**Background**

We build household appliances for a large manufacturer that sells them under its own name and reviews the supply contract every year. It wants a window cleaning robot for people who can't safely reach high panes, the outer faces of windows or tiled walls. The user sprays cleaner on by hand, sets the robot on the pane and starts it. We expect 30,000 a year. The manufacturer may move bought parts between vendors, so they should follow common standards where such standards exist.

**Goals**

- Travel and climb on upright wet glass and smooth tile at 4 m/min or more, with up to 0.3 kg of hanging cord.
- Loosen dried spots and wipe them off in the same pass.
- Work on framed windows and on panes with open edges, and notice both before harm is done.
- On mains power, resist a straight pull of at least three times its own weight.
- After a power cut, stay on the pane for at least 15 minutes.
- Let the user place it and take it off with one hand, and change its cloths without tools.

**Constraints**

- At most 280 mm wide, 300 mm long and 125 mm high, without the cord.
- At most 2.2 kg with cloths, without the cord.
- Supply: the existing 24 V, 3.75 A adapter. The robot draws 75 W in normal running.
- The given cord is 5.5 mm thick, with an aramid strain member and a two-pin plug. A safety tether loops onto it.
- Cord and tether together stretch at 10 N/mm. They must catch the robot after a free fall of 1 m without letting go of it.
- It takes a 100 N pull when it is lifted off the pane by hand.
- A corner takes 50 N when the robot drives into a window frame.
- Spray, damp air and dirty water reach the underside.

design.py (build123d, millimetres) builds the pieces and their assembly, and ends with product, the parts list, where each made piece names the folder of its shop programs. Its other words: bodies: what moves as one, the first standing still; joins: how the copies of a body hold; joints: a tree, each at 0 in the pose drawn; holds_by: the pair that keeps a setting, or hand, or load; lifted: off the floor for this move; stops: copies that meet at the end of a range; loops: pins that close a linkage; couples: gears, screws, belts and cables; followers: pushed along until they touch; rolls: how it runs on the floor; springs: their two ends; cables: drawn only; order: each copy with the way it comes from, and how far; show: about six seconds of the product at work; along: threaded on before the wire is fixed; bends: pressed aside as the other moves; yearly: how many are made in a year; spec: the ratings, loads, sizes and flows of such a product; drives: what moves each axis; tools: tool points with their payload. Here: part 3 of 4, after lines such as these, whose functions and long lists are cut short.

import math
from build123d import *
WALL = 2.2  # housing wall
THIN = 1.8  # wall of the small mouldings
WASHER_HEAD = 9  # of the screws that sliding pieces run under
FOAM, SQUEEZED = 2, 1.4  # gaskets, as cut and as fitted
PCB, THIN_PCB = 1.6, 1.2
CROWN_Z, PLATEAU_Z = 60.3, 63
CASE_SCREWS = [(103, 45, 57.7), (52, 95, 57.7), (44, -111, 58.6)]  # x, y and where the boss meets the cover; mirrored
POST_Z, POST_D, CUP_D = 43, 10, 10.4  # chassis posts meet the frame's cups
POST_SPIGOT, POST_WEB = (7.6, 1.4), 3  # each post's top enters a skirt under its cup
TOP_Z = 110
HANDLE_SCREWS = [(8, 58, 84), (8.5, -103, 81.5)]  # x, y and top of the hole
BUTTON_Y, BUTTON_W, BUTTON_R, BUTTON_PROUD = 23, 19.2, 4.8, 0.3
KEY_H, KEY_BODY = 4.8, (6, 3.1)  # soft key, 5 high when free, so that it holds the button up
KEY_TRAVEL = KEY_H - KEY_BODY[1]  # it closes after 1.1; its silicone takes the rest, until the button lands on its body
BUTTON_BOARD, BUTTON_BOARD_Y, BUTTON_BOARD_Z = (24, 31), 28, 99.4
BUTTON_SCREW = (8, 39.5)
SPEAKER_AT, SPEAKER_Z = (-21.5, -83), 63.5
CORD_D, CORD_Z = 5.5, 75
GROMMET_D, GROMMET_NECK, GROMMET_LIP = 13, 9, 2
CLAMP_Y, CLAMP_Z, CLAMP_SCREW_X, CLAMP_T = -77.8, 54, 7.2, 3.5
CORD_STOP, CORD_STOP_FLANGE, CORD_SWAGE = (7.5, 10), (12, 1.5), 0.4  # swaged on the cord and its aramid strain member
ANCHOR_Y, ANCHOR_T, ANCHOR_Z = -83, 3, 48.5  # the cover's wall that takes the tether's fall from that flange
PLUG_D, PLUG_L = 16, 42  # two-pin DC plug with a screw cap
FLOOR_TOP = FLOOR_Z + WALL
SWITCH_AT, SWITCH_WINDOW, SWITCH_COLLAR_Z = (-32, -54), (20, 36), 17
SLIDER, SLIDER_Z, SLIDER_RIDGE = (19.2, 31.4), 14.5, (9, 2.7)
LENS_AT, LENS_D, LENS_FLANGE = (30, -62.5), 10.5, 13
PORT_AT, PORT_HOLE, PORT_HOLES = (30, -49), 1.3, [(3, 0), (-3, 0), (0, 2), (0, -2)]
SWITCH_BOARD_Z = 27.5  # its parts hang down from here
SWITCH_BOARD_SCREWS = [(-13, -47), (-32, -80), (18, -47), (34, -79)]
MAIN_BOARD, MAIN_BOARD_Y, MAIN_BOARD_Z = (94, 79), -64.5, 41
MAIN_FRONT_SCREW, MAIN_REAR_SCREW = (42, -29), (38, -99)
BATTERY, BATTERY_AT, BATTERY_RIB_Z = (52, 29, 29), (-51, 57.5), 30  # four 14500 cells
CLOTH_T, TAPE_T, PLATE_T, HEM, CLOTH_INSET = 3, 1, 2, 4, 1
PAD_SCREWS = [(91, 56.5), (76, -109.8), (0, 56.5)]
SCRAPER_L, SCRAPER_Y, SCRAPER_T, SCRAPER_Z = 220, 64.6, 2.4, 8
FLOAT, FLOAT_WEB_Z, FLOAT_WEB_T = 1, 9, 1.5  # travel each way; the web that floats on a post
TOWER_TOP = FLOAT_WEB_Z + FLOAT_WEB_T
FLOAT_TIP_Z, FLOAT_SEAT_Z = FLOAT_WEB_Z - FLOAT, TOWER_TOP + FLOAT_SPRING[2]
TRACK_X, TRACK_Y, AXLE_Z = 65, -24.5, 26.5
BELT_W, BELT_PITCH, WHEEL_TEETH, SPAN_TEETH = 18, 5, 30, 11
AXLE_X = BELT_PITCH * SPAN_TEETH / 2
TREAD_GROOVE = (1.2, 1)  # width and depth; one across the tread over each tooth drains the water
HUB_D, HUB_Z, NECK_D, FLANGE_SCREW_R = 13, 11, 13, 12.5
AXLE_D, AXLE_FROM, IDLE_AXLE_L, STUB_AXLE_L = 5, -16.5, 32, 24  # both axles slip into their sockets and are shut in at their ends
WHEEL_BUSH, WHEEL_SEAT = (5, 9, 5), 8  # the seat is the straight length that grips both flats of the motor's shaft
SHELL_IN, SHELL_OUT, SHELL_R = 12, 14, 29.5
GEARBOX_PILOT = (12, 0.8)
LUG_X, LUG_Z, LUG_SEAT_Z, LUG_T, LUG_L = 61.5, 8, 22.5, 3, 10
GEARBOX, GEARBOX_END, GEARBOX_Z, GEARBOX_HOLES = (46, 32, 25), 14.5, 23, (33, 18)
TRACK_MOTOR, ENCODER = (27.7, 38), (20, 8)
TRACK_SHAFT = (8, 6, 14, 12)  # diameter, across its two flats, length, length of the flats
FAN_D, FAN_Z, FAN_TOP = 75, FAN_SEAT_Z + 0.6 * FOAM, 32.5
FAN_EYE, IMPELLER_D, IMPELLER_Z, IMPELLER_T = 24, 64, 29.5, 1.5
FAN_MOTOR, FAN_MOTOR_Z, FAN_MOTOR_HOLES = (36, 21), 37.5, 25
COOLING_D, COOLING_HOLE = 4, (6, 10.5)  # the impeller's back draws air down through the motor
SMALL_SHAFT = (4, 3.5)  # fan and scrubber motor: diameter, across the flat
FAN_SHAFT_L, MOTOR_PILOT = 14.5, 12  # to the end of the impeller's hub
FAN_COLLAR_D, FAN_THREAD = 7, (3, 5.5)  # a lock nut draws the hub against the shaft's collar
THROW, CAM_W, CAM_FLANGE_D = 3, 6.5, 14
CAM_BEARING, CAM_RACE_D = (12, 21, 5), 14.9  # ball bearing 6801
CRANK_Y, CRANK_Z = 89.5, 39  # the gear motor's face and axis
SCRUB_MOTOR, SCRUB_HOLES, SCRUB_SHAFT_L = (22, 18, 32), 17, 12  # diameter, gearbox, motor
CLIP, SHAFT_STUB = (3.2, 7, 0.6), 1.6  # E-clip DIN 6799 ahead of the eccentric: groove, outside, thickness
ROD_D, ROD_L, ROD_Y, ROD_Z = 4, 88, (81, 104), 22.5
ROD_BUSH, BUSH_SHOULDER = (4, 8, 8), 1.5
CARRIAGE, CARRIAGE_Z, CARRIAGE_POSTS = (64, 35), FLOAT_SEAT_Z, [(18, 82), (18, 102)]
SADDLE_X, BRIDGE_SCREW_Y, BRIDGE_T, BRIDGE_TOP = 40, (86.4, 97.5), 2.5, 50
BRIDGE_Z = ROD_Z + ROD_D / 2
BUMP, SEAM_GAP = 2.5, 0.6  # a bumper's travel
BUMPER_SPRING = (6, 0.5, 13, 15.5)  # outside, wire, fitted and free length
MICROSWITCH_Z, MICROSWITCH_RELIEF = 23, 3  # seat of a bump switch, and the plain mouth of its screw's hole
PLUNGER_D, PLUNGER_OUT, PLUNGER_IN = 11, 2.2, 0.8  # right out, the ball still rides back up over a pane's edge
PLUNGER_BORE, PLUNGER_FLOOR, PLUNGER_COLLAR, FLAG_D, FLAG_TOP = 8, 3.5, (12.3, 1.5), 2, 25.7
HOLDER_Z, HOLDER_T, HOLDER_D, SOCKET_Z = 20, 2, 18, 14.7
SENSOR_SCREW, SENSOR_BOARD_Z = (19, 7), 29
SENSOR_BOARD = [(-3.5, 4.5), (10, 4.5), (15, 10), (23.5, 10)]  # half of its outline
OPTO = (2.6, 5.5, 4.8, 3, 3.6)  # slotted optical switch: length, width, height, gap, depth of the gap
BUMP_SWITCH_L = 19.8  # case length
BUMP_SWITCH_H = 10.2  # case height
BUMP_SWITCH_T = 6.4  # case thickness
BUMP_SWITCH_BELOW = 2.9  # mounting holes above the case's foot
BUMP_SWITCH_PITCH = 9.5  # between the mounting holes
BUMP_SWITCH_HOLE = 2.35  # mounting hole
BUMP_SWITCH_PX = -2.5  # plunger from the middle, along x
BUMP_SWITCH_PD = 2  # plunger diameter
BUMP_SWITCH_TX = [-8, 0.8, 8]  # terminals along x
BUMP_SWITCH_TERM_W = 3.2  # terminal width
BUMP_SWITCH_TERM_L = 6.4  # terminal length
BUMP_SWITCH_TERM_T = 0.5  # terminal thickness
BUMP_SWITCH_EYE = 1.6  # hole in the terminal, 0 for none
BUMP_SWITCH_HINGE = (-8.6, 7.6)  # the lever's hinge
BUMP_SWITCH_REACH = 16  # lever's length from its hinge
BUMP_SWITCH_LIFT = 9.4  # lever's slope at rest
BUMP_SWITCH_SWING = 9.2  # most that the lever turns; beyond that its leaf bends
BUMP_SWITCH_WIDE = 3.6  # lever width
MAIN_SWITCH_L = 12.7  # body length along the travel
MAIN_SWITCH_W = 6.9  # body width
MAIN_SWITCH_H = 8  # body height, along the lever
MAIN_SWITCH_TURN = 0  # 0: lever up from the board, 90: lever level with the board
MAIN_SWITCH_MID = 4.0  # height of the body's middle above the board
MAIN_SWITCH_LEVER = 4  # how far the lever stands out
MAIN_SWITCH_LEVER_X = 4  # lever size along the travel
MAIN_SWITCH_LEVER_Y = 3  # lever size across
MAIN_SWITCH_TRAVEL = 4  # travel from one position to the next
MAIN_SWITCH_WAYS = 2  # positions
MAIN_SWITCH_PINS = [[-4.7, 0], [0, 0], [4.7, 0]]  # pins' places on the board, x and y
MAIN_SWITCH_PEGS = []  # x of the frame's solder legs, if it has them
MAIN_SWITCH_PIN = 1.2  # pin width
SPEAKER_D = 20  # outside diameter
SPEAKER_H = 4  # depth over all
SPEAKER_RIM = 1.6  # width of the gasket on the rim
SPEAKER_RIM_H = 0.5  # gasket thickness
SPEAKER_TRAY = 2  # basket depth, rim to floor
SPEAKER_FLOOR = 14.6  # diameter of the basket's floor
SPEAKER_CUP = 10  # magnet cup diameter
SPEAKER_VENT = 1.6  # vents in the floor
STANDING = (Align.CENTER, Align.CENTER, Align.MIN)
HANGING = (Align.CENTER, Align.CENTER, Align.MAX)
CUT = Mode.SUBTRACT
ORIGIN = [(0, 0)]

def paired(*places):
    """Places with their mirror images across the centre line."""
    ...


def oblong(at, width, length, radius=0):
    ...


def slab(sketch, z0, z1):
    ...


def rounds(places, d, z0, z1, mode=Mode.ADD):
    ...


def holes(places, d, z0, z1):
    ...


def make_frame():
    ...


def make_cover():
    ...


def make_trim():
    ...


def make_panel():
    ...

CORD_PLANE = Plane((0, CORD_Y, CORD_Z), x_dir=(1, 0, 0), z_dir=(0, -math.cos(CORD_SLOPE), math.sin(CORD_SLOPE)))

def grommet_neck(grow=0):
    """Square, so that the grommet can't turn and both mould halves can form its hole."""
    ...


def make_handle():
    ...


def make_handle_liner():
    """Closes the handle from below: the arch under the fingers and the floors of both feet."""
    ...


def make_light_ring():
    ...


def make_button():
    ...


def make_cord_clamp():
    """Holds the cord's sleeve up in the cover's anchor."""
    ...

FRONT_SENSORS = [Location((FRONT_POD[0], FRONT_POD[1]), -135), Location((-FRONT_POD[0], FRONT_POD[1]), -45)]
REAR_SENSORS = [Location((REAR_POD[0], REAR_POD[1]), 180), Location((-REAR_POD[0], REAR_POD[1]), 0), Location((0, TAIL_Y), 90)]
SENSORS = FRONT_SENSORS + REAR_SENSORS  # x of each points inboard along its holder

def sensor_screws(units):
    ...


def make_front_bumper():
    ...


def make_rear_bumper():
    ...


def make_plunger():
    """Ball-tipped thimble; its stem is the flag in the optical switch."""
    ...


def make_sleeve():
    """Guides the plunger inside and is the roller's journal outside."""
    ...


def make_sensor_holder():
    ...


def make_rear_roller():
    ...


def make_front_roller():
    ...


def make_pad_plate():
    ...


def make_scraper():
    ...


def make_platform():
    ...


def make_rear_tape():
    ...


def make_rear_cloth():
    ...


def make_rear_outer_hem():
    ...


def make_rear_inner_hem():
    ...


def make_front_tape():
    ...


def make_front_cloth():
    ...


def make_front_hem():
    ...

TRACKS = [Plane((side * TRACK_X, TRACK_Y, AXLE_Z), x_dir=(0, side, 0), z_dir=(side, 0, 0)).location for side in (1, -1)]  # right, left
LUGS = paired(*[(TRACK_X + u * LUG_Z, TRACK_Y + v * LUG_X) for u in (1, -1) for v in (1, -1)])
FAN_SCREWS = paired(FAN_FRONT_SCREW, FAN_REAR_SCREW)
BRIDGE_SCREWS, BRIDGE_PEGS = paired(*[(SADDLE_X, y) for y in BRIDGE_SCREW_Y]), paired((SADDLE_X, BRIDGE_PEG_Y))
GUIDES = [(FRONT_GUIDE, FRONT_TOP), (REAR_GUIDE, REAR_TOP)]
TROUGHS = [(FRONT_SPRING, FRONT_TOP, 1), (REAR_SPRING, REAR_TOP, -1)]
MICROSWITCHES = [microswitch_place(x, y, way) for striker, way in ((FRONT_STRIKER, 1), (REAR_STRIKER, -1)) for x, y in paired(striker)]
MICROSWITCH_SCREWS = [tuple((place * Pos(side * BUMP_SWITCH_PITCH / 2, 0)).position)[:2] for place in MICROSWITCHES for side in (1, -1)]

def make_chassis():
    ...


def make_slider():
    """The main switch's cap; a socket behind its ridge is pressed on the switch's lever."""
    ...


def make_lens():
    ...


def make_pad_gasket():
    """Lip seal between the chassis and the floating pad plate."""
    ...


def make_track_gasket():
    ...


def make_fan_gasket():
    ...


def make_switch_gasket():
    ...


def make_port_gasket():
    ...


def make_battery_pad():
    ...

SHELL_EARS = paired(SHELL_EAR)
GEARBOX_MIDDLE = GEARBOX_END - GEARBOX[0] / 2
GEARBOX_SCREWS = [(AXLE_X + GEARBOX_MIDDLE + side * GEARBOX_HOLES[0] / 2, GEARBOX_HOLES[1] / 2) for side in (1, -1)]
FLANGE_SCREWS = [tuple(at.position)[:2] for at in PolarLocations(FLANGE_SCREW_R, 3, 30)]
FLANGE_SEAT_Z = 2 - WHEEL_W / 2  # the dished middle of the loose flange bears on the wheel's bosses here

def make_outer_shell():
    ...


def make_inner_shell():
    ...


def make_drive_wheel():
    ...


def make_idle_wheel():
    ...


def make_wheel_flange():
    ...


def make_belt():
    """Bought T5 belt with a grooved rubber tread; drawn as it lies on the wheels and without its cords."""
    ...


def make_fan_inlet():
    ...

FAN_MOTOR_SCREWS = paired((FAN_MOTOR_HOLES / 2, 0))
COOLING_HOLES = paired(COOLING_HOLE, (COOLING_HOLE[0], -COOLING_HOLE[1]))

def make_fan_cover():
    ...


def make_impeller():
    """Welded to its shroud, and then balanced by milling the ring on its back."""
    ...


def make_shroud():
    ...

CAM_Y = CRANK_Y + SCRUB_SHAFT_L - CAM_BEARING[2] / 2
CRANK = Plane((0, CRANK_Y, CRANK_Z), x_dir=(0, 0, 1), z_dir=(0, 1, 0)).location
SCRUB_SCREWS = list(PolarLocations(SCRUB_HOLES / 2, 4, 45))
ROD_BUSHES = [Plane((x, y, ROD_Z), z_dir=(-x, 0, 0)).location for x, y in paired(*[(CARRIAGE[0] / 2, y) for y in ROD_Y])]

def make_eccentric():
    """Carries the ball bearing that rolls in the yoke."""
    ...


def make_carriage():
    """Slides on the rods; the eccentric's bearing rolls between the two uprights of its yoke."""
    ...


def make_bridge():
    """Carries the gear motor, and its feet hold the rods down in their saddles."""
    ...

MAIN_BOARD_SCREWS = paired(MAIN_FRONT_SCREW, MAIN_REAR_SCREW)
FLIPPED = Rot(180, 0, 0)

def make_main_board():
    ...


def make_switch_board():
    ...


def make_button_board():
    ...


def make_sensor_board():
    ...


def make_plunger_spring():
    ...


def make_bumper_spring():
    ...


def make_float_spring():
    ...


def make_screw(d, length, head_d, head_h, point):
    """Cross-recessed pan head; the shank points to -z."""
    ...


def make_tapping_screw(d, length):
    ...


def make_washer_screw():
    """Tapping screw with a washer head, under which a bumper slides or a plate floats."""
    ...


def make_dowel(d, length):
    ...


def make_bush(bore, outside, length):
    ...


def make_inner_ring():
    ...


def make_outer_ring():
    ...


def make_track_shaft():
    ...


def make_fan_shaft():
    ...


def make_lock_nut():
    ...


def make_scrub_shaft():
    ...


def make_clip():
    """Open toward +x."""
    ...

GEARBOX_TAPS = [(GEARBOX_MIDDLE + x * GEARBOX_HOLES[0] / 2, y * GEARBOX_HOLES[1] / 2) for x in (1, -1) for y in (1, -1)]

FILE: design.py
def make_track_motor():
    """Worm gearbox with its motor, and the Hall encoder's cap on the motor's tail."""
    length, width, height = GEARBOX
    with BuildPart() as motor:
        add(slab(oblong((GEARBOX_MIDDLE, 0), length, width, 3), -height, 0))
        rounds(ORIGIN, GEARBOX_PILOT[0], 0, GEARBOX_PILOT[1])
        with Locations(Plane((GEARBOX_END - length, 0, -height / 2), z_dir=(-1, 0, 0))):
            Cylinder(TRACK_MOTOR[0] / 2, TRACK_MOTOR[1], align=STANDING)
            Cylinder(ENCODER[0] / 2, TRACK_MOTOR[1] + ENCODER[1], align=STANDING)
        holes(ORIGIN, TRACK_SHAFT[0] + 0.1, -height, 1)
        holes(GEARBOX_TAPS, 3, -5, 0)
    return motor.part


def make_fan_motor():
    d, length = FAN_MOTOR
    with BuildPart() as motor:
        rounds(ORIGIN, d, -length, 0)
        fillet(motor.edges().filter_by(GeomType.CIRCLE), 1)
        rounds(ORIGIN, MOTOR_PILOT, 0, 1.8)
        holes(ORIGIN, SMALL_SHAFT[0] + 0.1, 2 - length, 2)
        holes(FAN_MOTOR_SCREWS, 3, -5, 0)
        holes(COOLING_HOLES, COOLING_D, -length, 0)
    return motor.part


SCRUB_TAPS = [tuple(at.position)[:2] for at in SCRUB_SCREWS]


def make_scrub_motor():
    d, gearbox, can = SCRUB_MOTOR
    with BuildPart() as motor:
        rounds(ORIGIN, d, -gearbox, 0)
        chamfer(motor.edges().filter_by(GeomType.CIRCLE), 0.4)
        rounds(ORIGIN, d - 0.2, -gearbox - can, -gearbox)
        rounds(ORIGIN, MOTOR_PILOT, 0, 2)
        rounds(ORIGIN, 7, -gearbox - can - 2, -gearbox)
        with Locations(*[(0, side * d / 3, -gearbox - can) for side in (1, -1)]):
            Box(2, 0.5, 5, align=HANGING)  # solder tags
        holes(SCRUB_TAPS, 2.5, -4, 0)
        holes(ORIGIN, SMALL_SHAFT[0] + 0.1, -4.2, 2)
    return motor.part


def make_battery():
    length, width, height = BATTERY
    with BuildPart() as pack:
        Box(length, width, height, align=STANDING)
        fillet(pack.edges().filter_by(Axis.X), width / 4)
    return pack.part


def make_key_body():
    side, height = KEY_BODY
    with BuildPart() as body:
        Box(side, side, height, align=STANDING)
        holes(ORIGIN, 3, 0.6, height)
        with GridLocations(7.4, 4.5, 2, 2):
            Box(1.6, 0.7, 0.3, align=STANDING)  # terminals
    return body.part


def make_key_pin():
    with BuildPart() as pin:
        rounds(ORIGIN, 2.8, 0.6 + KEY_TRAVEL, KEY_H)
    return pin.part


def make_optical_switch():
    length, width, height, gap, depth = OPTO
    with BuildPart() as fork:
        Box(length, width, height, align=STANDING)
        with Locations((0, 0, height)):
            Box(length, gap, depth, align=HANGING, mode=CUT)
    return fork.part


def make_grommet():
    with BuildPart() as grommet:
        rounds(ORIGIN, GROMMET_D, 0, GROMMET_LIP)
        fillet(grommet.edges().group_by(Axis.Z)[-1], GROMMET_LIP * 0.6)
        add(grommet_neck())
        add(slab(oblong((0, 0), GROMMET_NECK + 1.4, GROMMET_NECK + 1.4, 3.5), -WALL - 1.5, -WALL))
        holes(ORIGIN, CORD_D + 0.1, -2 * WALL, GROMMET_LIP)
    return grommet.part


def make_cord_stop():
    with BuildPart() as sleeve:
        rounds(ORIGIN, CORD_STOP[0], 0, CORD_STOP[1])
        rounds(ORIGIN, CORD_STOP_FLANGE[0], 0, CORD_STOP_FLANGE[1])
        holes(ORIGIN, CORD_D - CORD_SWAGE, 0, CORD_STOP[1])
    return sleeve.part


def make_dc_plug():
    r = PLUG_D / 2
    with BuildPart() as plug:
        with BuildSketch(Plane.XZ):
            Polygon((0, 0), (r / 2, 0), (r - 1.5, PLUG_L / 3), (r - 1.5, 2 * PLUG_L / 3), (r, 2 * PLUG_L / 3), (r, PLUG_L), (r - 2, PLUG_L), (r - 2, PLUG_L - 8), (0, PLUG_L - 8), align=None)
        revolve(axis=Axis.Z)
        rounds(paired((2.2, 0)), 1.6, PLUG_L - 8, PLUG_L - 2)
    return plug.part


def make_bump_switch_case():
    top = BUMP_SWITCH_H - BUMP_SWITCH_BELOW
    with BuildPart() as case:
        with Locations((0, top - BUMP_SWITCH_H / 2, BUMP_SWITCH_T / 2)):
            Box(BUMP_SWITCH_L, BUMP_SWITCH_H, BUMP_SWITCH_T)
        chamfer(case.edges().filter_by(Axis.Z), 0.4)
        with Locations((-BUMP_SWITCH_PITCH / 2, 0, BUMP_SWITCH_T / 2), (BUMP_SWITCH_PITCH / 2, 0, BUMP_SWITCH_T / 2)):
            Cylinder(BUMP_SWITCH_HOLE / 2, BUMP_SWITCH_T, mode=Mode.SUBTRACT)
        with Locations((BUMP_SWITCH_PX, top - 1.4, BUMP_SWITCH_T / 2)):
            Box(BUMP_SWITCH_PD + 0.9, 2.8, BUMP_SWITCH_PD + 0.1, mode=Mode.SUBTRACT)  # the plunger's guide
        with Locations((*BUMP_SWITCH_HINGE, BUMP_SWITCH_T / 2)):
            Cylinder(0.65, BUMP_SWITCH_WIDE + 0.2, mode=Mode.SUBTRACT)  # groove for the lever's hinge
        with BuildSketch(Plane.XY.offset(BUMP_SWITCH_T - 1.2)):
            with Locations((0, top - BUMP_SWITCH_H / 2)):
                Rectangle(BUMP_SWITCH_L, BUMP_SWITCH_H)
                Rectangle(BUMP_SWITCH_L - 0.4, BUMP_SWITCH_H - 0.4, mode=Mode.SUBTRACT)
        extrude(amount=0.15, mode=Mode.SUBTRACT)  # joint of case and cover
    return case.part


def make_bump_switch_lever():
    (x, y), foot = BUMP_SWITCH_HINGE, BUMP_SWITCH_H - BUMP_SWITCH_BELOW - 1
    under = (BUMP_SWITCH_PX - x) * math.tan(math.radians(BUMP_SWITCH_LIFT)) + y - 0.1
    with BuildPart() as lever:
        with Locations(Location((x, y, BUMP_SWITCH_T / 2), (0, 0, BUMP_SWITCH_LIFT))):
            Cylinder(0.6, BUMP_SWITCH_WIDE)  # rolled end, the hinge
            with Locations((BUMP_SWITCH_REACH / 2, 0, 0)):
                Box(BUMP_SWITCH_REACH, 0.3, BUMP_SWITCH_WIDE)
        with Locations(Location((BUMP_SWITCH_PX, (under + foot) / 2, BUMP_SWITCH_T / 2), (90, 0, 0))):
            Cylinder(BUMP_SWITCH_PD / 2, under - foot)  # the plunger, which follows the lever
    return lever.part

def make_bump_switch_terminals():
    with BuildPart() as tabs:
        with Locations(*[(x, -BUMP_SWITCH_BELOW - BUMP_SWITCH_TERM_L / 2, BUMP_SWITCH_T / 2) for x in BUMP_SWITCH_TX]):
            Box(BUMP_SWITCH_TERM_T, BUMP_SWITCH_TERM_L, BUMP_SWITCH_TERM_W)
        if BUMP_SWITCH_EYE:
            with Locations(*[Location((x, -BUMP_SWITCH_BELOW - BUMP_SWITCH_TERM_L + 2.2, BUMP_SWITCH_T / 2), (0, 90, 0)) for x in BUMP_SWITCH_TX]):
                Cylinder(BUMP_SWITCH_EYE / 2, 2, mode=Mode.SUBTRACT)
    return tabs.part


def make_main_switch_body():
    run = MAIN_SWITCH_TRAVEL * (MAIN_SWITCH_WAYS - 1)
    with BuildPart() as body:
        with Locations(Location((0, 0, MAIN_SWITCH_MID), (MAIN_SWITCH_TURN, 0, 0))):
            Box(MAIN_SWITCH_L - 0.4, MAIN_SWITCH_W - 0.4, MAIN_SWITCH_H)  # base
            with Locations((0, 0, 0.4)):
                Box(MAIN_SWITCH_L, MAIN_SWITCH_W, MAIN_SWITCH_H - 0.8)  # steel frame folded round it
            with Locations((0, 0, MAIN_SWITCH_H / 2)):
                Box(MAIN_SWITCH_LEVER_X + run + 0.2, MAIN_SWITCH_LEVER_Y + 0.2, 2, mode=Mode.SUBTRACT)
        with Locations(*[(x, y, -1.2) for x, y in MAIN_SWITCH_PINS]):
            Box(MAIN_SWITCH_PIN, 0.4, 4)
        for x in MAIN_SWITCH_PEGS:
            with Locations((x, 0, -1)):
                Box(0.3, 1.1, 4)
    return body.part


def make_main_switch_lever():
    with BuildPart() as lever:
        with Locations(Location((-MAIN_SWITCH_TRAVEL * (MAIN_SWITCH_WAYS - 1) / 2, 0, MAIN_SWITCH_MID), (MAIN_SWITCH_TURN, 0, 0))):
            with Locations((0, 0, MAIN_SWITCH_H / 2 - 0.95)):
                Box(MAIN_SWITCH_LEVER_X, MAIN_SWITCH_LEVER_Y, MAIN_SWITCH_LEVER + 0.95, align=(Align.CENTER, Align.CENTER, Align.MIN))
    return lever.part


def make_speaker_basket():
    a, b, g = SPEAKER_D / 2 - SPEAKER_RIM - 0.8, SPEAKER_FLOOR / 2, -SPEAKER_RIM_H
    with BuildPart() as basket:
        with BuildSketch(Plane.XZ):  # 0.5 mm sheet, pressed to a tray with a flat rim
            with BuildLine():
                Polyline((0, -SPEAKER_TRAY), (b, -SPEAKER_TRAY), (a, g), (SPEAKER_D / 2, g), (SPEAKER_D / 2, g - 0.5), (a + 0.5, g - 0.5), (b + 0.4, -SPEAKER_TRAY - 0.5), (0, -SPEAKER_TRAY - 0.5), close=True)
            make_face()
        revolve(axis=Axis.Z)
        with PolarLocations((SPEAKER_CUP + SPEAKER_FLOOR) / 4, 6):
            Cylinder(SPEAKER_VENT / 2, 100, mode=Mode.SUBTRACT)
        with Locations((0, 0, -SPEAKER_H)):
            Cylinder(SPEAKER_CUP / 2, SPEAKER_H - SPEAKER_TRAY, align=(Align.CENTER, Align.CENTER, Align.MIN))  # the magnet in its cup
        fillet(basket.edges().group_by(Axis.Z)[0], 0.5)
    return basket.part


def make_speaker_cone():
    a, g, c = SPEAKER_D / 2 - SPEAKER_RIM, -SPEAKER_RIM_H, SPEAKER_CUP * 0.36
    roll, low = 0.07 * SPEAKER_D, -SPEAKER_TRAY + 0.6
    with BuildPart() as cone:
        with BuildSketch(Plane.XZ):  # rim, roll, cone and dome: one curve drawn twice, 0.25 mm apart
            with BuildLine():
                for up in (0, 0.25):
                    Line((a - 0.02, g + up), (a - 0.8, g + up))
                    ThreePointArc((a - 0.8, g + up), (a - 0.8 - roll / 2, g + up + 0.1 * roll), (a - 0.8 - roll, g + up))
                    Line((a - 0.8 - roll, g + up), (c, low + up))
                    ThreePointArc((c, low + up), (c / 2, low + up + 0.19 * c), (0, low + up + 0.25 * c))
                Line((a - 0.02, g), (a - 0.02, g + 0.25))
                Line((0, low + 0.25 * c), (0, low + 0.25 * c + 0.25))
            make_face()
        revolve(axis=Axis.Z)
    return cone.part


def make_speaker_gasket():
    with BuildPart() as gasket:
        Cylinder(SPEAKER_D / 2, SPEAKER_RIM_H, align=(Align.CENTER, Align.CENTER, Align.MAX))
        Cylinder(SPEAKER_D / 2 - SPEAKER_RIM, SPEAKER_RIM_H, align=(Align.CENTER, Align.CENTER, Align.MAX), mode=Mode.SUBTRACT)
    return gasket.part


def make_speaker_terminals():
    wide = (SPEAKER_FLOOR - SPEAKER_CUP) / 2 - 0.6
    with BuildPart() as terminals:
        with Locations((0, -(SPEAKER_FLOOR + SPEAKER_CUP) / 4, -SPEAKER_TRAY - 0.5)):
            Box(SPEAKER_CUP * 0.38, wide, 0.6, align=(Align.CENTER, Align.CENTER, Align.MAX))
        with Locations((-SPEAKER_CUP * 0.1, -(SPEAKER_FLOOR + SPEAKER_CUP) / 4, -SPEAKER_TRAY - 1.1), (SPEAKER_CUP * 0.1, -(SPEAKER_FLOOR + SPEAKER_CUP) / 4, -SPEAKER_TRAY - 1.1)):
            Cylinder(min(wide, SPEAKER_CUP * 0.2) * 0.4, 0.2, align=(Align.CENTER, Align.CENTER, Align.MAX))  # solder
    return terminals.part


# Where the units sit

WHEELS = [track * Pos(x, 0) for x in (AXLE_X, -AXLE_X) for track in TRACKS]  # right and left drive wheel, right and left idler
TRACK_MOTORS = [wheel * Pos(0, 0, GEARBOX_Z) * FLIPPED for wheel in WHEELS[:2]]
CAM_BEARING_AT = CRANK * Pos(THROW, 0, SCRUB_SHAFT_L - CAM_BEARING[2])
FLOAT_SEATS = [(place, "frame", "pad") for place in paired(*PAD_SCREWS)] + [(place, "scrubber", "platform") for place in paired(*CARRIAGE_POSTS)]
FAN_MOTOR_AT = Pos(0, 0, FAN_MOTOR_Z) * FLIPPED
KEY_AT = Pos(0, BUTTON_Y, BUTTON_BOARD_Z + PCB)
SPEAKER_SEAT = Pos(*SPEAKER_AT, SPEAKER_Z) * Rot(0, 0, 180)
MAIN_SWITCH_AT = Pos(*SWITCH_AT, SWITCH_BOARD_Z) * Rot(0, 0, -90) * FLIPPED
SLIDER_OFF = Pos(SWITCH_AT[0], SWITCH_AT[1] + MAIN_SWITCH_TRAVEL / 2)
SPRING_SEATS = [(x, y, top - WALL - BUMPER_SPRING[0] / 2 - 0.15, way) for place, top, way in TROUGHS for x, y in paired(place)]
PLUG_AT = Plane((20, -222, PLUG_D / 2), z_dir=(-1, 0, 0))
CORD_INSIDE = [(0, ANCHOR_Y + CORD_STOP[1] + 0.5, CLAMP_Z), (0, -97.7, CLAMP_Z), tuple(CORD_PLANE.from_local_coords((0, 0, -8.9)))]
CORD_OUTSIDE = [tuple(CORD_PLANE.from_local_coords((0, 0, 20))), (-5, -153, 70), (-3, -162, 15)]
CORD_HANK = [
    (96, -158, 10), (96, -196, 10), (-72, -198, 10), (-72, -161, 10), (10, -161, 8), (88, -150, 3), (88, -189, 3),
    (-80, -204, 3), (-80, -154, 3), (10, -154, 3), (76, -140, 3), (110, -152, 3), (104, -222, 3), (60, -222, 8),
]
MAIN_TOP = MAIN_BOARD_Z + PCB
SOCKETS = {  # on the main board: x, y and the family of their keyed plugs
    "supply": (2, -62, "XH"), "battery": (-14, -31, "XH"), "fan": (0, -31, "XH"), "scrubber": (13, -31, "PH"),
    "right track": (42, -72, "PH"), "left track": (-42, -55, "PH"), "speaker": (-42, -72, "GH"),
    "button": (-25, -31, "SH"), "switch board": (-17, -93, "SH"),
    "front right sensor": (42, -41, "SH"), "front left sensor": (-42, -41, "SH"), "rear right sensor": (42, -88, "SH"),
    "rear left sensor": (-42, -88, "SH"), "tail sensor": (17, -93, "SH"),
    "front right bump": (33, -31, "SH"), "front left bump": (-33, -31, "SH"), "rear right bump": (28, -93, "SH"), "rear left bump": (-28, -93, "SH"),
}
PLUG_FAMILIES = {"XH": (2.5, 1.6), "PH": (2, 1.2), "GH": (1.25, 1), "SH": (1, 0.8)}  # JST pin pitch, and the diameter of the cores
BUTTON_SOCKET_Y, SWITCH_SOCKET, SENSOR_SOCKET_X = 40, (-8, -80.3), 20  # side-entry sockets of the small boards


def stands_across(socket):
    """Sockets along the board's sides have their row of pins along y."""
    return abs(SOCKETS[socket][0]) > MAIN_REAR_SCREW[0]


def at(places, z, turn=Location()):
    return [Pos(x, y, z) * turn for x, y, *_ in places]


if __name__ == "__main__":
    screw_9, screw_13, screw_16, screw_22 = (make_tapping_screw(2.9, length) for length in (9.5, 13, 16, 22))
    small_6, small_16 = (make_tapping_screw(2.2, length) for length in (6.5, 16))
    m3, m2_5, washer_screw, float_spring = make_screw(3, 6, 5.6, 2.4, 0.36), make_screw(2.5, 6, 5, 2.1, 0.3), make_washer_screw(), make_float_spring()
    outer_shell, inner_shell, belt, track_gasket = make_outer_shell(), make_inner_shell(), make_belt(), make_track_gasket()
    drive_wheel, idle_wheel, wheel_flange, wheel_bush = make_drive_wheel(), make_idle_wheel(), make_wheel_flange(), make_bush(*WHEEL_BUSH)
    track_motor, track_shaft = make_track_motor(), make_track_shaft()
    idle_axle, stub_axle = make_dowel(AXLE_D, IDLE_AXLE_L), make_dowel(AXLE_D, STUB_AXLE_L)
    rod, rod_bush = make_dowel(ROD_D, ROD_L), make_bush(*ROD_BUSH)
    plunger, plunger_spring, sleeve, sensor_holder = make_plunger(), make_plunger_spring(), make_sleeve(), make_sensor_holder()
    sensor_board, optical_switch, front_roller, rear_roller = make_sensor_board(), make_optical_switch(), make_front_roller(), make_rear_roller()
    bumper_spring, switch_case, switch_lever, switch_tags = make_bumper_spring(), make_bump_switch_case(), make_bump_switch_lever(), make_bump_switch_terminals()
    assembly = Compound(children=[
        Location() * make_chassis(),  # Chassis-1
        Location() * make_frame(),  # Frame-1
        Location() * make_cover(),  # Cover-1
        *[place * screw_13 for place in at(paired(*CASE_SCREWS), POST_Z - POST_WEB, FLIPPED)],  # Case screw
        Location() * make_trim(),  # Trim-1
        Location() * make_panel(),  # Panel-1
        SPEAKER_SEAT * make_speaker_basket(),  # Speaker basket-1
        SPEAKER_SEAT * make_speaker_cone(),  # Speaker cone-1
        SPEAKER_SEAT * make_speaker_gasket(),  # Speaker gasket-1
        SPEAKER_SEAT * make_speaker_terminals(),  # Speaker terminals-1
        Location() * make_handle(),  # Handle-1
        Location() * make_handle_liner(),  # Handle liner-1
        *[place * screw_16 for place in at(paired(*HANDLE_SCREWS), PLATEAU_Z - WALL, FLIPPED)],  # Handle screw
        Pos(0, BUTTON_Y) * make_light_ring(),  # Light ring-1
        Pos(0, BUTTON_Y) * make_button(),  # Button-1
        Pos(0, 0, BUTTON_BOARD_Z) * make_button_board(),  # Button board-1
        KEY_AT * make_key_body(),  # Key body-1
        KEY_AT * make_key_pin(),  # Key pin-1
        *[place * small_6 for place in at(paired(BUTTON_SCREW), BUTTON_BOARD_Z, FLIPPED)],  # Button screw
        CORD_PLANE.location * make_grommet(),  # Grommet-1
        Pos(0, CLAMP_Y, CLAMP_Z) * make_cord_clamp(),  # Cord clamp-1
        *[place * screw_9 for place in at(paired((CLAMP_SCREW_X, CLAMP_Y)), CLAMP_Z - CLAMP_T, FLIPPED)],  # Clamp screw
        Plane((0, ANCHOR_Y, CLAMP_Z), z_dir=(0, 1, 0)).location * make_cord_stop(),  # Cord stop-1
        PLUG_AT.location * make_dc_plug(),  # DC plug-1

        *[place * track_gasket for place in at(paired((TRACK_X, TRACK_Y)), FLOOR_TOP)],  # Track gasket
        *[track * outer_shell for track in TRACKS],  # Outer shell
        *[track * inner_shell for track in TRACKS],  # Inner shell
        *[track * place * screw_22 for track in TRACKS for place in at(SHELL_EARS, -SHELL_OUT, FLIPPED)],  # Shell screw
        *[place * screw_9 for place in at(LUGS, LUG_SEAT_Z + LUG_T)],  # Lug screw
        *[place * track_motor for place in TRACK_MOTORS],  # Track motor
        *[place * track_shaft for place in TRACK_MOTORS],  # Track shaft
        *[track * place * m3 for track in TRACKS for place in at(GEARBOX_SCREWS, GEARBOX_Z - PLATE_T, FLIPPED)],  # Gearbox screw
        *[wheel * Pos(0, 0, AXLE_FROM) * stub_axle for wheel in WHEELS[:2]],  # Stub axle
        *[wheel * Pos(0, 0, AXLE_FROM) * idle_axle for wheel in WHEELS[2:]],  # Idle axle
        *[wheel * drive_wheel for wheel in WHEELS[:2]],  # Drive wheel
        *[wheel * idle_wheel for wheel in WHEELS[2:]],  # Idle wheel
        *[wheel * Pos(0, 0, z) * wheel_bush for wheels, z in ((WHEELS, -HUB_Z), (WHEELS[2:], HUB_Z - WHEEL_BUSH[2])) for wheel in wheels],  # Wheel bush
        *[wheel * wheel_flange for wheel in WHEELS],  # Wheel flange
        *[wheel * place * small_6 for wheel in WHEELS for place in at(FLANGE_SCREWS, FLANGE_SEAT_Z - THIN, FLIPPED)],  # Flange screw
        *[track * belt for track in TRACKS],  # Belt

        Pos(0, 0, FAN_Z - FOAM) * make_fan_gasket(),  # Fan gasket-1
        Location() * make_fan_inlet(),  # Fan inlet-1
        Location() * make_fan_cover(),  # Fan cover-1
        *[place * screw_13 for place in at(FAN_SCREWS, FAN_TOP + PLATE_T)],  # Fan screw
        FAN_MOTOR_AT * make_fan_motor(),  # Fan motor-1
        FAN_MOTOR_AT * make_fan_shaft(),  # Fan shaft-1
        FAN_MOTOR_AT * Pos(0, 0, FAN_SHAFT_L) * make_lock_nut(),  # Fan nut-1
        *[place * m3 for place in at(FAN_MOTOR_SCREWS, FAN_MOTOR_Z - PLATE_T, FLIPPED)],  # Fan motor screw
        Location() * make_impeller(),  # Impeller-1
        Location() * make_shroud(),  # Shroud-1

        *[Plane((-ROD_L / 2, y, ROD_Z), z_dir=(1, 0, 0)).location * rod for y in ROD_Y],  # Rod
        Location() * make_carriage(),  # Carriage-1
        *[place * rod_bush for place in ROD_BUSHES],  # Rod bush
        Location() * make_bridge(),  # Bridge-1
        *[place * screw_9 for place in at(BRIDGE_SCREWS, BRIDGE_Z + PLATE_T)],  # Bridge screw
        CRANK * make_scrub_motor(),  # Scrub motor-1
        CRANK * make_scrub_shaft(),  # Scrub shaft-1
        CRANK * Pos(0, 0, SCRUB_SHAFT_L) * make_clip(),  # Clip-1
        *[CRANK * place * m2_5 for place in at(SCRUB_TAPS[::2], BRIDGE_T)],  # Scrub motor screw
        CRANK * Pos(0, 0, SCRUB_SHAFT_L - CAM_W) * make_eccentric(),  # Eccentric-1
        CAM_BEARING_AT * make_inner_ring(),  # Crank bearing inner-1
        CAM_BEARING_AT * make_outer_ring(),  # Crank bearing outer-1
        Location() * make_platform(),  # Platform-1
        *[place * washer_screw for place in at(paired(*CARRIAGE_POSTS), FLOAT_TIP_Z, FLIPPED)],  # Platform screw
        Pos(0, 0, CLOTH_T) * make_front_tape(),  # Front tape-1
        Location() * make_front_cloth(),  # Front cloth-1
        Location() * make_front_hem(),  # Front hem-1

        Location() * make_pad_gasket(),  # Pad gasket-1
        Location() * make_pad_plate(),  # Pad plate-1
        *[place * washer_screw for place in at(paired(*PAD_SCREWS), FLOAT_TIP_Z, FLIPPED)],  # Pad screw
        *[Pos(*place, TOWER_TOP) * float_spring for place, _, _ in FLOAT_SEATS],  # Float spring
        Pos(0, SCRAPER_Y) * make_scraper(),  # Scraper-1
        Pos(0, 0, CLOTH_T) * make_rear_tape(),  # Rear tape-1
        Location() * make_rear_cloth(),  # Rear cloth-1
        Location() * make_rear_outer_hem(),  # Rear outer hem-1
        Location() * make_rear_inner_hem(),  # Rear inner hem-1

        Location() * make_front_bumper(),  # Front bumper-1
        Location() * make_rear_bumper(),  # Rear bumper-1
        *[place * washer_screw for guide, top in GUIDES for place in at(paired(guide), top + 0.2)],  # Guide screw
        *[Plane((x, y, z), z_dir=(0, -way, 0)).location * bumper_spring for x, y, z, way in SPRING_SEATS],  # Bumper spring
        *[place * switch_case for place in MICROSWITCHES],  # Bump switch
        *[place * switch_lever for place in MICROSWITCHES],  # Bump switch lever
        *[place * switch_tags for place in MICROSWITCHES],  # Bump switch terminals
        *[place * small_16 for place in at(MICROSWITCH_SCREWS[::2], MICROSWITCH_Z + BUMP_SWITCH_T)],  # Bump switch screw
        *[unit * sensor_holder for unit in SENSORS],  # Sensor holder
        *[unit * sleeve for unit in SENSORS],  # Sleeve
        *[unit * plunger for unit in SENSORS],  # Plunger
        *[unit * Pos(0, 0, PLUNGER_FLOOR) * plunger_spring for unit in SENSORS],  # Plunger spring
        *[unit * Pos(0, 0, SENSOR_BOARD_Z) * FLIPPED * sensor_board for unit in SENSORS],  # Sensor board
        *[unit * Pos(0, 0, SENSOR_BOARD_Z - THIN_PCB) * FLIPPED * optical_switch for unit in SENSORS],  # Optical switch
        *[place * small_16 for place in at(sensor_screws(SENSORS), HOLDER_Z, FLIPPED)],  # Sensor screw
        *[unit * front_roller for unit in FRONT_SENSORS],  # Front roller
        *[unit * rear_roller for unit in REAR_SENSORS[:2]],  # Rear roller

        Pos(*LENS_AT) * make_lens(),  # Lens-1
        SLIDER_OFF * make_slider(),  # Slider-1
        MAIN_SWITCH_AT * make_main_switch_body(),  # Main switch-1
        MAIN_SWITCH_AT * make_main_switch_lever(),  # Main switch lever-1
        Pos(*SWITCH_AT, SWITCH_BOARD_Z - FOAM) * make_switch_gasket(),  # Switch gasket-1
        Pos(*PORT_AT, SWITCH_BOARD_Z - FOAM) * make_port_gasket(),  # Port gasket-1
        Pos(0, 0, SWITCH_BOARD_Z + PCB) * FLIPPED * make_switch_board(),  # Switch board-1
        Pos(0, 0, MAIN_BOARD_Z) * make_main_board(),  # Main board-1
        *[place * screw_9 for place in at(SWITCH_BOARD_SCREWS, SWITCH_BOARD_Z + PCB) + at(MAIN_BOARD_SCREWS, MAIN_TOP)],  # Board screw
        Pos(*BATTERY_AT, FLOOR_TOP) * make_battery(),  # Battery-1
        Pos(*BATTERY_AT, FLOOR_TOP + BATTERY[2]) * make_battery_pad(),  # Battery pad-1
    ])


# The product

UP, DOWN, AHEAD, BACK, RIGHT, LEFT = [0, 0, 1], [0, 0, -1], [0, 1, 0], [0, -1, 0], [1, 0, 0], [-1, 0, 0]
GLOSS, SATIN, ORANGE = "#101012 plastic", "#1e1f22 plastic", "#f58220 plastic"
WHEEL_NAMES = ["right track", "left track", "right idler", "left idler"]
CORNERS = ["front right", "front left", "rear right", "rear left", "tail"]
CARRIERS = ["front bumper"] * 2 + ["rear bumper"] * 3


def copies(name, *numbers):
    return [f"{name}-{n}" for n in numbers]


def run(name, last, first=1):
    return copies(name, *range(first, last + 1))


def spot(place, x=0, y=0, z=0):
    return [round(v, 3) for v in (place * Pos(x, y, z)).position]


def made(material, finish, *names, **more):
    return {name: {"folder": name.lower().replace(" ", "_"), "material": material, "finish": finish, **more} for name in names}


def bought(what, *names, **more):
    return {name: {"bought": what, **more} for name in names}


def tapped(places, d, pitch, depth):
    return [{"male": False, "d": d, "pitch": pitch, "from": [x, y, 0], "to": [x, y, -depth]} for x, y in places]


def put(names, way=None, travel=60):
    step = {"put": [names] if isinstance(names, str) else names}
    return {**step, "from": way, "travel": travel} if way else step


def group(name, *steps):
    return {"group": name, "steps": list(steps)}


def track_steps(n):
    """A track unit is built aside: the wheels with their belt are pressed on the motor's shaft in the open, and the inner shell closes it."""
    out, inward = (RIGHT, LEFT) if n == 1 else (LEFT, RIGHT)
    wheels = group(
        f"wheels {n}",
        put([f"Drive wheel-{n}", f"Idle wheel-{n}"]),
        put(copies("Wheel bush", n, n + 2), inward, 15),
        put(f"Wheel bush-{n + 4}", out, 15),
        put(f"Belt-{n}", inward, 30),
        put(copies("Wheel flange", n, n + 2), inward, 15),
        put(run("Flange screw", 3 * n, 3 * n - 2) + run("Flange screw", 3 * n + 6, 3 * n + 4), inward, 15),
    )
    return [wheels, group(
        f"track {n}",
        put(f"Outer shell-{n}"),
        put([f"Track motor-{n}", f"Track shaft-{n}"], out, 25),
        put(copies("Gearbox screw", 2 * n - 1, 2 * n), inward, 30),
        put(f"@wheels {n}", inward, 35),
        put([f"Stub axle-{n}", f"Idle axle-{n}"], inward, 35),
        put(f"Inner shell-{n}", inward, 35),
        put(copies("Shell screw", 2 * n - 1, 2 * n), inward, 30),
    )]


def sensor_steps(n):
    roller = [put(f"{'Front' if n < 3 else 'Rear'} roller-{2 - n % 2}", UP, 25)] if n < 5 else []
    return [
        group(f"sensor {n}", put(f"Sleeve-{n}"), *roller, put(f"Plunger-{n}", UP, 25), put(f"Plunger spring-{n}", UP, 30), put(f"Sensor holder-{n}", UP, 20)),
        group(f"sensor board {n}", put(f"Sensor board-{n}"), put(f"Optical switch-{n}", DOWN, 10)),
    ]


def bumper_steps(name, first, last):
    units = range(first, last + 1)
    return group(
        name.lower(),
        put(f"{name}-1"),
        *[put(f"@sensor{part} {n}", DOWN, 40) for n in units for part in (" board", "")],
        put(run("Sensor screw", 2 * last, 2 * first - 1), DOWN, 40),
    )


def sensor_parts(first, last):
    parts = [copy for name in ("Sensor holder", "Sleeve", "Sensor board", "Optical switch") for copy in run(name, last, first)]
    return parts + run("Sensor screw", 2 * last, 2 * first - 1)


def cable(d, colour, *corners, start="frame", bend=3.6):
    """A lead along straight runs, with round bends at the corners between them."""
    points, through = [Vector(*corner) for corner in corners], []
    ways = [(b - a).normalized() for a, b in zip(points, points[1:])]
    for point, before, after in zip(points[1:], ways, ways[1:]):
        reach = bend * d * math.tan(math.radians(before.get_angle(after)) / 2)
        through += [(point - before * reach, before), (point + after * reach, after)]
    through = [(points[0], ways[0]), *through, (points[-1], ways[-1])]
    return {"d": d, "finish": colour, "through": [["frame" if k else start, [round(v, 2) for v in point], [round(v, 3) for v in way]] for k, (point, way) in enumerate(through)]}


def lead(socket, colours, spread, *corners, start="frame", twist=0):
    """Cores that leave their part spread apart, run side by side, twisted by so many degrees, and end from above on the pins of their socket on the main board."""
    x, y, family = SOCKETS[socket]
    pitch, d = PLUG_FAMILIES[family]
    points = [Vector(*corner) for corner in (*corners, (x, y, corners[-1][2]), (x, y, MAIN_TOP))]
    ways = [(b - a).normalized() for a, b in zip(points, points[1:])]
    across = Vector(0, 1) if stands_across(socket) else Vector(1, 0)
    steps = [across * pitch]
    for before, after in reversed(list(zip(ways, ways[1:]))):
        if len(steps) > 1:
            across = across.rotate(Axis((0, 0, 0), after), twist / (len(ways) - 2))
        mitre = across - after * (across.dot(before + after) / after.dot(before + after))
        across = mitre - before * mitre.dot(before)
        steps.insert(0, mitre * (pitch if len(steps) == 1 or twist else d))
    spread = Vector(*spread) * math.copysign(1, across.dot(Vector(*spread)))
    steps = [spread, *steps] if spread.length < 2.6 else [spread, spread, *steps[1:]]
    cores = list(enumerate(colours.split()))
    return [cable(d, f"{colour} plastic", *[point + step * (k - (len(cores) - 1) / 2) for point, step in zip(points, steps)], start=start) for k, colour in cores]


def way_of(place, x=0, y=0):
    return Vector(spot(place, x, y)) - place.position


def sensor_lead(n, *corners, twist=0):
    mouth, z = SENSOR_BOARD[-1][0], SENSOR_BOARD_Z - THIN_PCB - 1.4
    ends = [spot(SENSORS[n], mouth + reach, 0, z) for reach in (-2, 5)]
    return lead(f"{CORNERS[n]} sensor", "red black white", way_of(SENSORS[n], y=1), *ends, *corners, start=CARRIERS[n], twist=twist)


def bump_lead(n, *corners):
    """Soldered to the common and the normally open tag."""
    common, normally_open, _ = BUMP_SWITCH_TX
    ends = [spot(MICROSWITCHES[n], (common + normally_open) / 2, -reach, BUMP_SWITCH_T / 2) for reach in (BUMP_SWITCH_BELOW + BUMP_SWITCH_TERM_L, 14)]
    return lead(f"{CORNERS[n]} bump", "yellow black", way_of(MICROSWITCHES[n], normally_open - common), *ends, *corners)


def track_lead(n, *corners):
    ends = [spot(TRACK_MOTORS[n], GEARBOX_END - GEARBOX[0] - TRACK_MOTOR[1] - ENCODER[1] / 2, -rise, -GEARBOX[2] / 2) for rise in (ENCODER[0] / 2 - 0.3, 22.5)]
    return lead(WHEEL_NAMES[n], "red white black blue yellow green", (0, 1.2, 0), *ends, *corners)


TRACK_MOTOR_NAME = "worm gear motor 24 V 35 rpm, 0.7 N m, 46 x 32, size 385 motor, shaft 8 mm with two flats, with Hall encoder"
FAN_MOTOR_NAME = "brushless fan motor 24 V 50 W, 36 x 21, ventilated, with built-in speed control: 25000 rpm, 21000 rpm down to 12 V"
SCRUB_MOTOR_NAME = "planetary gear motor 22 mm, 24 V, 400 rpm, 0.07 N m"
BUMP_SWITCH_NAME = "long-overtravel microswitch with a spring leaf, 20 x 10, 1.3 mm to switch and 1.3 mm beyond, solder"
SPEAKER_NAME = "small loudspeaker 20 x 4, 8 ohm, 0.5 W"
KEY_NAME, MAIN_SWITCH_NAME = "long-travel tactile switch 6 x 6 x 5, silicone dome, 1.3 mm, surface mount, 3.5 N", "sealed slide switch IP67, gold contacts, SPDT, 12.7 x 6.9, 4 mm travel, lever 4"

product = {
    "name": "Window cleaning robot",
    "yearly": 30000,
    "pieces": {
        **made("PC-ABS", SATIN, "Chassis"),
        **made("PC-ABS", GLOSS, "Handle", "Handle liner"),
        **made("ABS", "#202226 plastic", "Cover"),
        **made("ABS", GLOSS, "Panel"),
        **made("ABS", ORANGE, "Trim", "Slider"),
        **made("ABS", SATIN, "Frame", "Front bumper", "Rear bumper", "Pad plate", "Platform", "Outer shell", "Inner shell", "Fan inlet"),
        **made("ABS", SATIN, "Bridge", "Cord clamp", "Sensor holder", "Sleeve"),
        **made("PC", "#2a2a2e plastic", "Button"),
        **made("PC", "#6f747c plastic", "Light ring", "Lens"),
        **made("acetal (POM)", GLOSS, "Drive wheel", "Idle wheel", "Wheel flange", "Front roller", "Rear roller", "Plunger"),
        **made("acetal (POM)", "white plastic", "Eccentric", "Carriage"),
        **made("PBT-GF30", "#3a3b3e plastic", "Impeller", "Shroud", "Fan cover"),
        **made("rubber EPDM", "black rubber", "Scraper", "Pad gasket"),
        **made("foam", "#303032 rubber", "Track gasket", "Fan gasket", "Switch gasket", "Port gasket", "Battery pad"),
        **made("fabric", "#b9bab7 fabric", "Front cloth", "Rear cloth"),
        **made("fabric", "#a3a7a6 fabric", "Front hem", "Rear outer hem", "Rear inner hem"),
        **made("fabric", "#18181a fabric", "Front tape", "Rear tape"),
        **made("stainless steel 304", "stainless steel", "Plunger spring", "Bumper spring", "Float spring"),
        **made("FR4", "green", "Main board", "Button board"),
        **made("FR4", "black", "Switch board", "Sensor board"),
        **bought("TAPPING 2.9x9.5", "Clamp screw", "Lug screw", "Bridge screw", "Board screw"),
        **bought("TAPPING 2.9x13", "Case screw", "Fan screw"),
        **bought("TAPPING 2.9x16", "Handle screw"),
        **bought("TAPPING 2.9x22", "Shell screw"),
        **bought("TAPPING 2.2x6.5", "Button screw", "Flange screw"),
        **bought("TAPPING 2.2x16", "Bump switch screw", "Sensor screw"),
        **bought("ISO7045 M3x6", "Gearbox screw", "Fan motor screw"),  # these and the next have a nylon locking patch
        **bought("ISO7045 M2.5x6", "Scrub motor screw"),
        **bought(f"washer-head tapping screw 2.9 x 9.5, head {WASHER_HEAD}", "Guide screw", "Pad screw", "Platform screw", material="steel", finish="zinc steel", grams=1.1,
                 threads=[{"male": True, "d": 2.9, "pitch": -1.3, "from": [0, 0, 0], "to": [0, 0, -9.5]}]),
        **bought(f"ISO2338 {AXLE_D}x{IDLE_AXLE_L}", "Idle axle", material="stainless steel 304", finish="stainless steel"),
        **bought(f"ISO2338 {AXLE_D}x{STUB_AXLE_L}", "Stub axle", material="stainless steel 304", finish="stainless steel"),
        **bought(f"timing belt T5, {BELT_W} wide, endless, 260 long, 52 teeth, with aramid cords and a 2 mm rubber tread, grooved {TREAD_GROOVE[0]} wide and {TREAD_GROOVE[1]} deep across each tooth", "Belt", material="rubber", finish="black rubber", grams=19.6),
        **bought("BEARING 6801", "Crank bearing inner", "Crank bearing outer"),
        **bought(f"hardened and ground shaft {ROD_D} h6 x {ROD_L}", "Rod", material="stainless steel 420", finish="steel", grams=8.6),
        **bought("sintered bronze bush 5 x 9 x 5", "Wheel bush", material="sintered bronze SINT-A50, oil-soaked", finish="bronze", grams=1.45),
        **bought("sintered bronze bush 4 x 8 x 8", "Rod bush", material="sintered bronze SINT-A50, oil-soaked", finish="bronze", grams=2),
        **bought(TRACK_MOTOR_NAME, "Track motor", material="zinc alloy", finish="zinc alloy", grams=180, threads=tapped(GEARBOX_TAPS, 3, 0.5, 5)),
        **bought(TRACK_MOTOR_NAME, "Track shaft", material="steel", finish="steel", grams=14),
        **bought(FAN_MOTOR_NAME, "Fan motor", material="steel", finish="zinc steel", grams=105, threads=tapped(FAN_MOTOR_SCREWS, 3, 0.5, 5)),
        **bought(FAN_MOTOR_NAME, "Fan shaft", material="steel", finish="steel", grams=4,
                 threads=[{"male": True, "d": FAN_THREAD[0], "pitch": 0.5, "from": [0, 0, FAN_SHAFT_L - 0.8], "to": [0, 0, FAN_SHAFT_L + FAN_THREAD[1]]}]),
        **bought("ISO10511 M3", "Fan nut"),
        **bought(f"DIN6799 {CLIP[0]}", "Clip"),
        **bought(SCRUB_MOTOR_NAME, "Scrub motor", material="steel", finish="zinc steel", grams=75, threads=tapped(SCRUB_TAPS, 2.5, 0.45, 4)),
        **bought(SCRUB_MOTOR_NAME, "Scrub shaft", material="steel", finish="steel", grams=2),
        **bought("lithium-ion battery pack 14.8 V 700 mAh, 4 x 14500, with protection and thermistor", "Battery", material="lithium-ion cells", finish="blue plastic", grams=88),
        **bought(BUMP_SWITCH_NAME, "Bump switch", material="pbt", finish="black plastic", grams=1.3),
        **bought(BUMP_SWITCH_NAME, "Bump switch terminals", material="brass", finish="silver-plated", grams=0.28),
        **bought(BUMP_SWITCH_NAME, "Bump switch lever", material="stainless steel 301", finish="stainless steel", grams=0.15),
        **bought(KEY_NAME, "Key body", material="pa6", finish="black plastic", grams=0.25),
        **bought(KEY_NAME, "Key pin", material="silicone", finish="grey rubber", grams=0.025),

        **bought(MAIN_SWITCH_NAME, "Main switch", material="zinc steel", finish="zinc steel", grams=1.5),
        **bought(MAIN_SWITCH_NAME, "Main switch lever", material="pom", finish="black plastic", grams=0.3),
        **bought("slotted photo interrupter, 3 mm gap, surface mount, 20 mA", "Optical switch", material="pps", finish="black plastic", grams=0.1),
        **bought(SPEAKER_NAME, "Speaker basket", material="zinc steel", finish="zinc steel", grams=2.4),
        **bought(SPEAKER_NAME, "Speaker cone", material="paper or polyester film", finish="black", grams=0.08, flexible=True),
        **bought(SPEAKER_NAME, "Speaker gasket", material="grey board", finish="grey", grams=0.04),
        **bought(SPEAKER_NAME, "Speaker terminals", material="epoxy board with solder pads", finish="green", grams=0.01),
        **bought("strain relief grommet, 9 mm square neck, for a 5.5 mm cord and a 2.2 mm wall", "Grommet", material="rubber", finish="black rubber", grams=0.5),
        **bought("flanged swage sleeve 7.5 x 10, flange 12, closed on a 5.5 mm cord with an aramid strain member, 1.5 kN", "Cord stop", material="steel", finish="zinc steel", grams=2.7),
        **bought("two-pin DC plug with screw cap, 24 V 4 A, moulded on its cord", "DC plug", material="PVC", finish="black plastic", grams=9),
    },
    "bodies": {
        "frame": ["Chassis-1"],
        **{WHEEL_NAMES[n - 1]: [f"Drive wheel-{n}", f"Track shaft-{n}", f"Wheel bush-{n}", f"Wheel flange-{n}", *run("Flange screw", 3 * n, 3 * n - 2)] for n in (1, 2)},
        **{WHEEL_NAMES[n - 1]: [f"Idle wheel-{n - 2}", *copies("Wheel bush", n, n + 2), f"Wheel flange-{n}", *run("Flange screw", 3 * n, 3 * n - 2)] for n in (3, 4)},
        "fan": ["Fan shaft-1", "Fan nut-1", "Impeller-1", "Shroud-1"],
        "crank": ["Scrub shaft-1", "Eccentric-1", "Crank bearing inner-1", "Clip-1"],
        "crank roller": ["Crank bearing outer-1"],
        "scrubber": ["Carriage-1", *run("Rod bush", 4), *run("Platform screw", 4)],
        "platform": ["Platform-1", "Front tape-1", "Front cloth-1", "Front hem-1"],
        "pad": ["Pad plate-1", "Scraper-1", "Rear tape-1", "Rear cloth-1", "Rear outer hem-1", "Rear inner hem-1"],
        "front bumper": ["Front bumper-1", *sensor_parts(1, 2)],
        "rear bumper": ["Rear bumper-1", *sensor_parts(3, 5)],
        **{f"{CORNERS[n]} roller": [copy] for n, copy in enumerate(run("Front roller", 2) + run("Rear roller", 2))},
        **{f"{CORNERS[n]} plunger": [f"Plunger-{n + 1}"] for n in range(5)},
        **{f"{CORNERS[n]} switch": [f"Bump switch lever-{n + 1}"] for n in range(4)},
        "button": ["Button-1"],
        "key": ["Key pin-1"],
        "slider": ["Slider-1", "Main switch lever-1"],
    },
    "joins": [
        *[[f"Track shaft-{n}", f"Drive wheel-{n}", "press"] for n in (1, 2)],
        *[[f"Wheel bush-{n + 1}", wheel, "press"] for n, wheel in enumerate(run("Drive wheel", 2) + 2 * run("Idle wheel", 2))],
        ["Fan shaft-1", "Impeller-1", "press"], ["Scrub shaft-1", "Eccentric-1", "press"], ["Clip-1", "Scrub shaft-1", "snap"],
        ["Eccentric-1", "Crank bearing inner-1", "press"],
        ["Shroud-1", "Impeller-1", "weld"],  # ultrasonic
        *[[bush, "Carriage-1", "press"] for bush in run("Rod bush", 4)],
        *[[f"Sleeve-{n}", f"Sensor holder-{n}", "glue"] for n in range(1, 6)],
        *[[f"Optical switch-{n}", f"Sensor board-{n}", "solder"] for n in range(1, 6)],
        ["Key body-1", "Button board-1", "solder"], ["Main switch-1", "Switch board-1", "solder"], ["Slider-1", "Main switch lever-1", "press"],
        ["Light ring-1", "Handle-1", "glue"], ["Lens-1", "Chassis-1", "glue"], ["Speaker gasket-1", "Panel-1", "glue"],
        ["Grommet-1", "Handle-1", "snap"], ["Scraper-1", "Pad plate-1", "snap"], ["Pad gasket-1", "Chassis-1", "glue"],
        # Foam gaskets and hook tapes are self-adhesive
        *[[gasket, "Chassis-1", "glue"] for gasket in run("Track gasket", 2)],
        ["Fan gasket-1", "Fan inlet-1", "glue"], ["Battery pad-1", "Battery-1", "glue"],
        ["Switch gasket-1", "Switch board-1", "glue"], ["Port gasket-1", "Switch board-1", "glue"],
        ["Front tape-1", "Platform-1", "glue"], ["Rear tape-1", "Pad plate-1", "glue"],
        ["Front cloth-1", "Front tape-1", "glue"], ["Rear cloth-1", "Rear tape-1", "glue"],
        ["Front hem-1", "Front cloth-1", "sew"], ["Rear outer hem-1", "Rear cloth-1", "sew"], ["Rear inner hem-1", "Rear cloth-1", "sew"],
    ],
    "joints": [
        *[{"name": name, "type": "hinge", "on": "frame", "moves": name, "at": spot(wheel), "axis": LEFT} for name, wheel in zip(WHEEL_NAMES, WHEELS)],
        {"name": "fan", "type": "hinge", "on": "frame", "moves": "fan", "at": [0, 0, IMPELLER_Z], "axis": UP},
        {"name": "crank", "type": "hinge", "on": "frame", "moves": "crank", "at": [0, CAM_Y, CRANK_Z], "axis": AHEAD},
        {"name": "scrubber", "type": "slide", "on": "frame", "moves": "scrubber", "at": [0, ROD_Y[0], ROD_Z], "axis": RIGHT, "range": [-THROW, THROW]},
        {"name": "crank roller", "type": "hinge", "on": "crank", "moves": "crank roller", "at": [0, CAM_Y, CRANK_Z + THROW], "axis": AHEAD},
        # The glass holds pad plate and platform up against their springs; they sink when the robot is lifted
        *[{"name": name, "type": "slide", "on": on, "moves": name, "at": [*place, TOWER_TOP], "axis": UP, "range": [-FLOAT, FLOAT], "lifted": True}
          for place, on, name in (FLOAT_SEATS[0], FLOAT_SEATS[-1])],
        *[{"name": name, "type": "slide", "on": "frame", "moves": name, "at": [*guide, top], "axis": way, "range": [0, BUMP]}
          for name, (guide, top), way in zip(("front bumper", "rear bumper"), GUIDES, (BACK, AHEAD))],
        *[{"name": f"{CORNERS[n]} roller", "type": "hinge", "on": CARRIERS[n], "moves": f"{CORNERS[n]} roller", "at": spot(SENSORS[n], z=10), "axis": UP} for n in range(4)],
        # The glass holds the plungers in; they run out past its edge, or when the robot is lifted
        *[{"name": f"{CORNERS[n]} plunger", "type": "slide", "on": CARRIERS[n], "moves": f"{CORNERS[n]} plunger", "at": spot(SENSORS[n], z=10), "axis": UP,
           "range": [-PLUNGER_OUT, PLUNGER_IN], "lifted": True} for n in range(5)],
        *[{"name": f"{CORNERS[n]} switch", "type": "hinge", "on": "frame", "moves": f"{CORNERS[n]} switch", "at": spot(MICROSWITCHES[n], *BUMP_SWITCH_HINGE, BUMP_SWITCH_T / 2),
           "axis": DOWN if n in (0, 3) else UP, "range": [0, BUMP_SWITCH_SWING]} for n in range(4)],
        {"name": "button", "type": "slide", "on": "frame", "moves": "button", "at": [0, BUTTON_Y, TOP_Z], "axis": DOWN, "range": [0, KEY_TRAVEL]},
        {"name": "key", "type": "slide", "on": "frame", "moves": "key", "at": spot(KEY_AT, z=KEY_H), "axis": DOWN, "range": [0, KEY_TRAVEL]},
        {"name": "slider", "type": "slide", "on": "frame", "moves": "slider", "at": spot(SLIDER_OFF, z=SLIDER_Z), "axis": BACK, "range": [0, MAIN_SWITCH_TRAVEL],
         "holds_by": ["Main switch lever-1", "Main switch-1"]},
    ],
    "stops": [
        *[{"joint": f"{end.lower()} bumper", "at": travel, "between": [f"{end} bumper-1", "Chassis-1"]} for end in ("Front", "Rear") for travel in (0, BUMP)],
        *[{"joint": f"{CORNERS[n]} plunger", "at": travel, "between": [f"Plunger-{n + 1}", f"{stop}-{n + 1}"]}
          for n in range(5) for travel, stop in ((-PLUNGER_OUT, "Sleeve"), (PLUNGER_IN, "Sensor holder"))],
        {"joint": "pad", "at": -FLOAT, "between": ["Pad plate-1", "Pad screw-1"]},
        {"joint": "pad", "at": FLOAT, "between": ["Pad plate-1", "Chassis-1"]},
        {"joint": "platform", "at": -FLOAT, "between": ["Platform-1", "Platform screw-1"]},
        {"joint": "platform", "at": FLOAT, "between": ["Platform-1", "Carriage-1"]},
        {"joint": "button", "at": 0, "between": ["Button-1", "Light ring-1"]},
        {"joint": "button", "at": KEY_TRAVEL, "between": ["Button-1", "Key body-1"]},
        *[{"joint": "slider", "at": travel, "between": ["Main switch lever-1", "Main switch-1"]} for travel in (0, MAIN_SWITCH_TRAVEL)],
    ],
    "loops": [{"between": ["scrubber", "crank roller"], "type": "slot", "at": [0, CAM_Y, CRANK_Z + THROW], "axis": AHEAD, "along": UP}],
    "couples": [{"follows": WHEEL_NAMES[n + 1], "drive": WHEEL_NAMES[n - 1], "between": [f"Idle wheel-{n}", f"Drive wheel-{n}"], "belt": f"Belt-{n}"} for n in (1, 2)],
    "followers": [
        *[{"joint": f"{CORNERS[n]} switch", "between": [f"Bump switch lever-{n + 1}", f"{CARRIERS[n].capitalize()}-1"], "toward": -1} for n in range(4)],
        {"joint": "key", "between": ["Key pin-1", "Button-1"], "toward": -1},
    ],
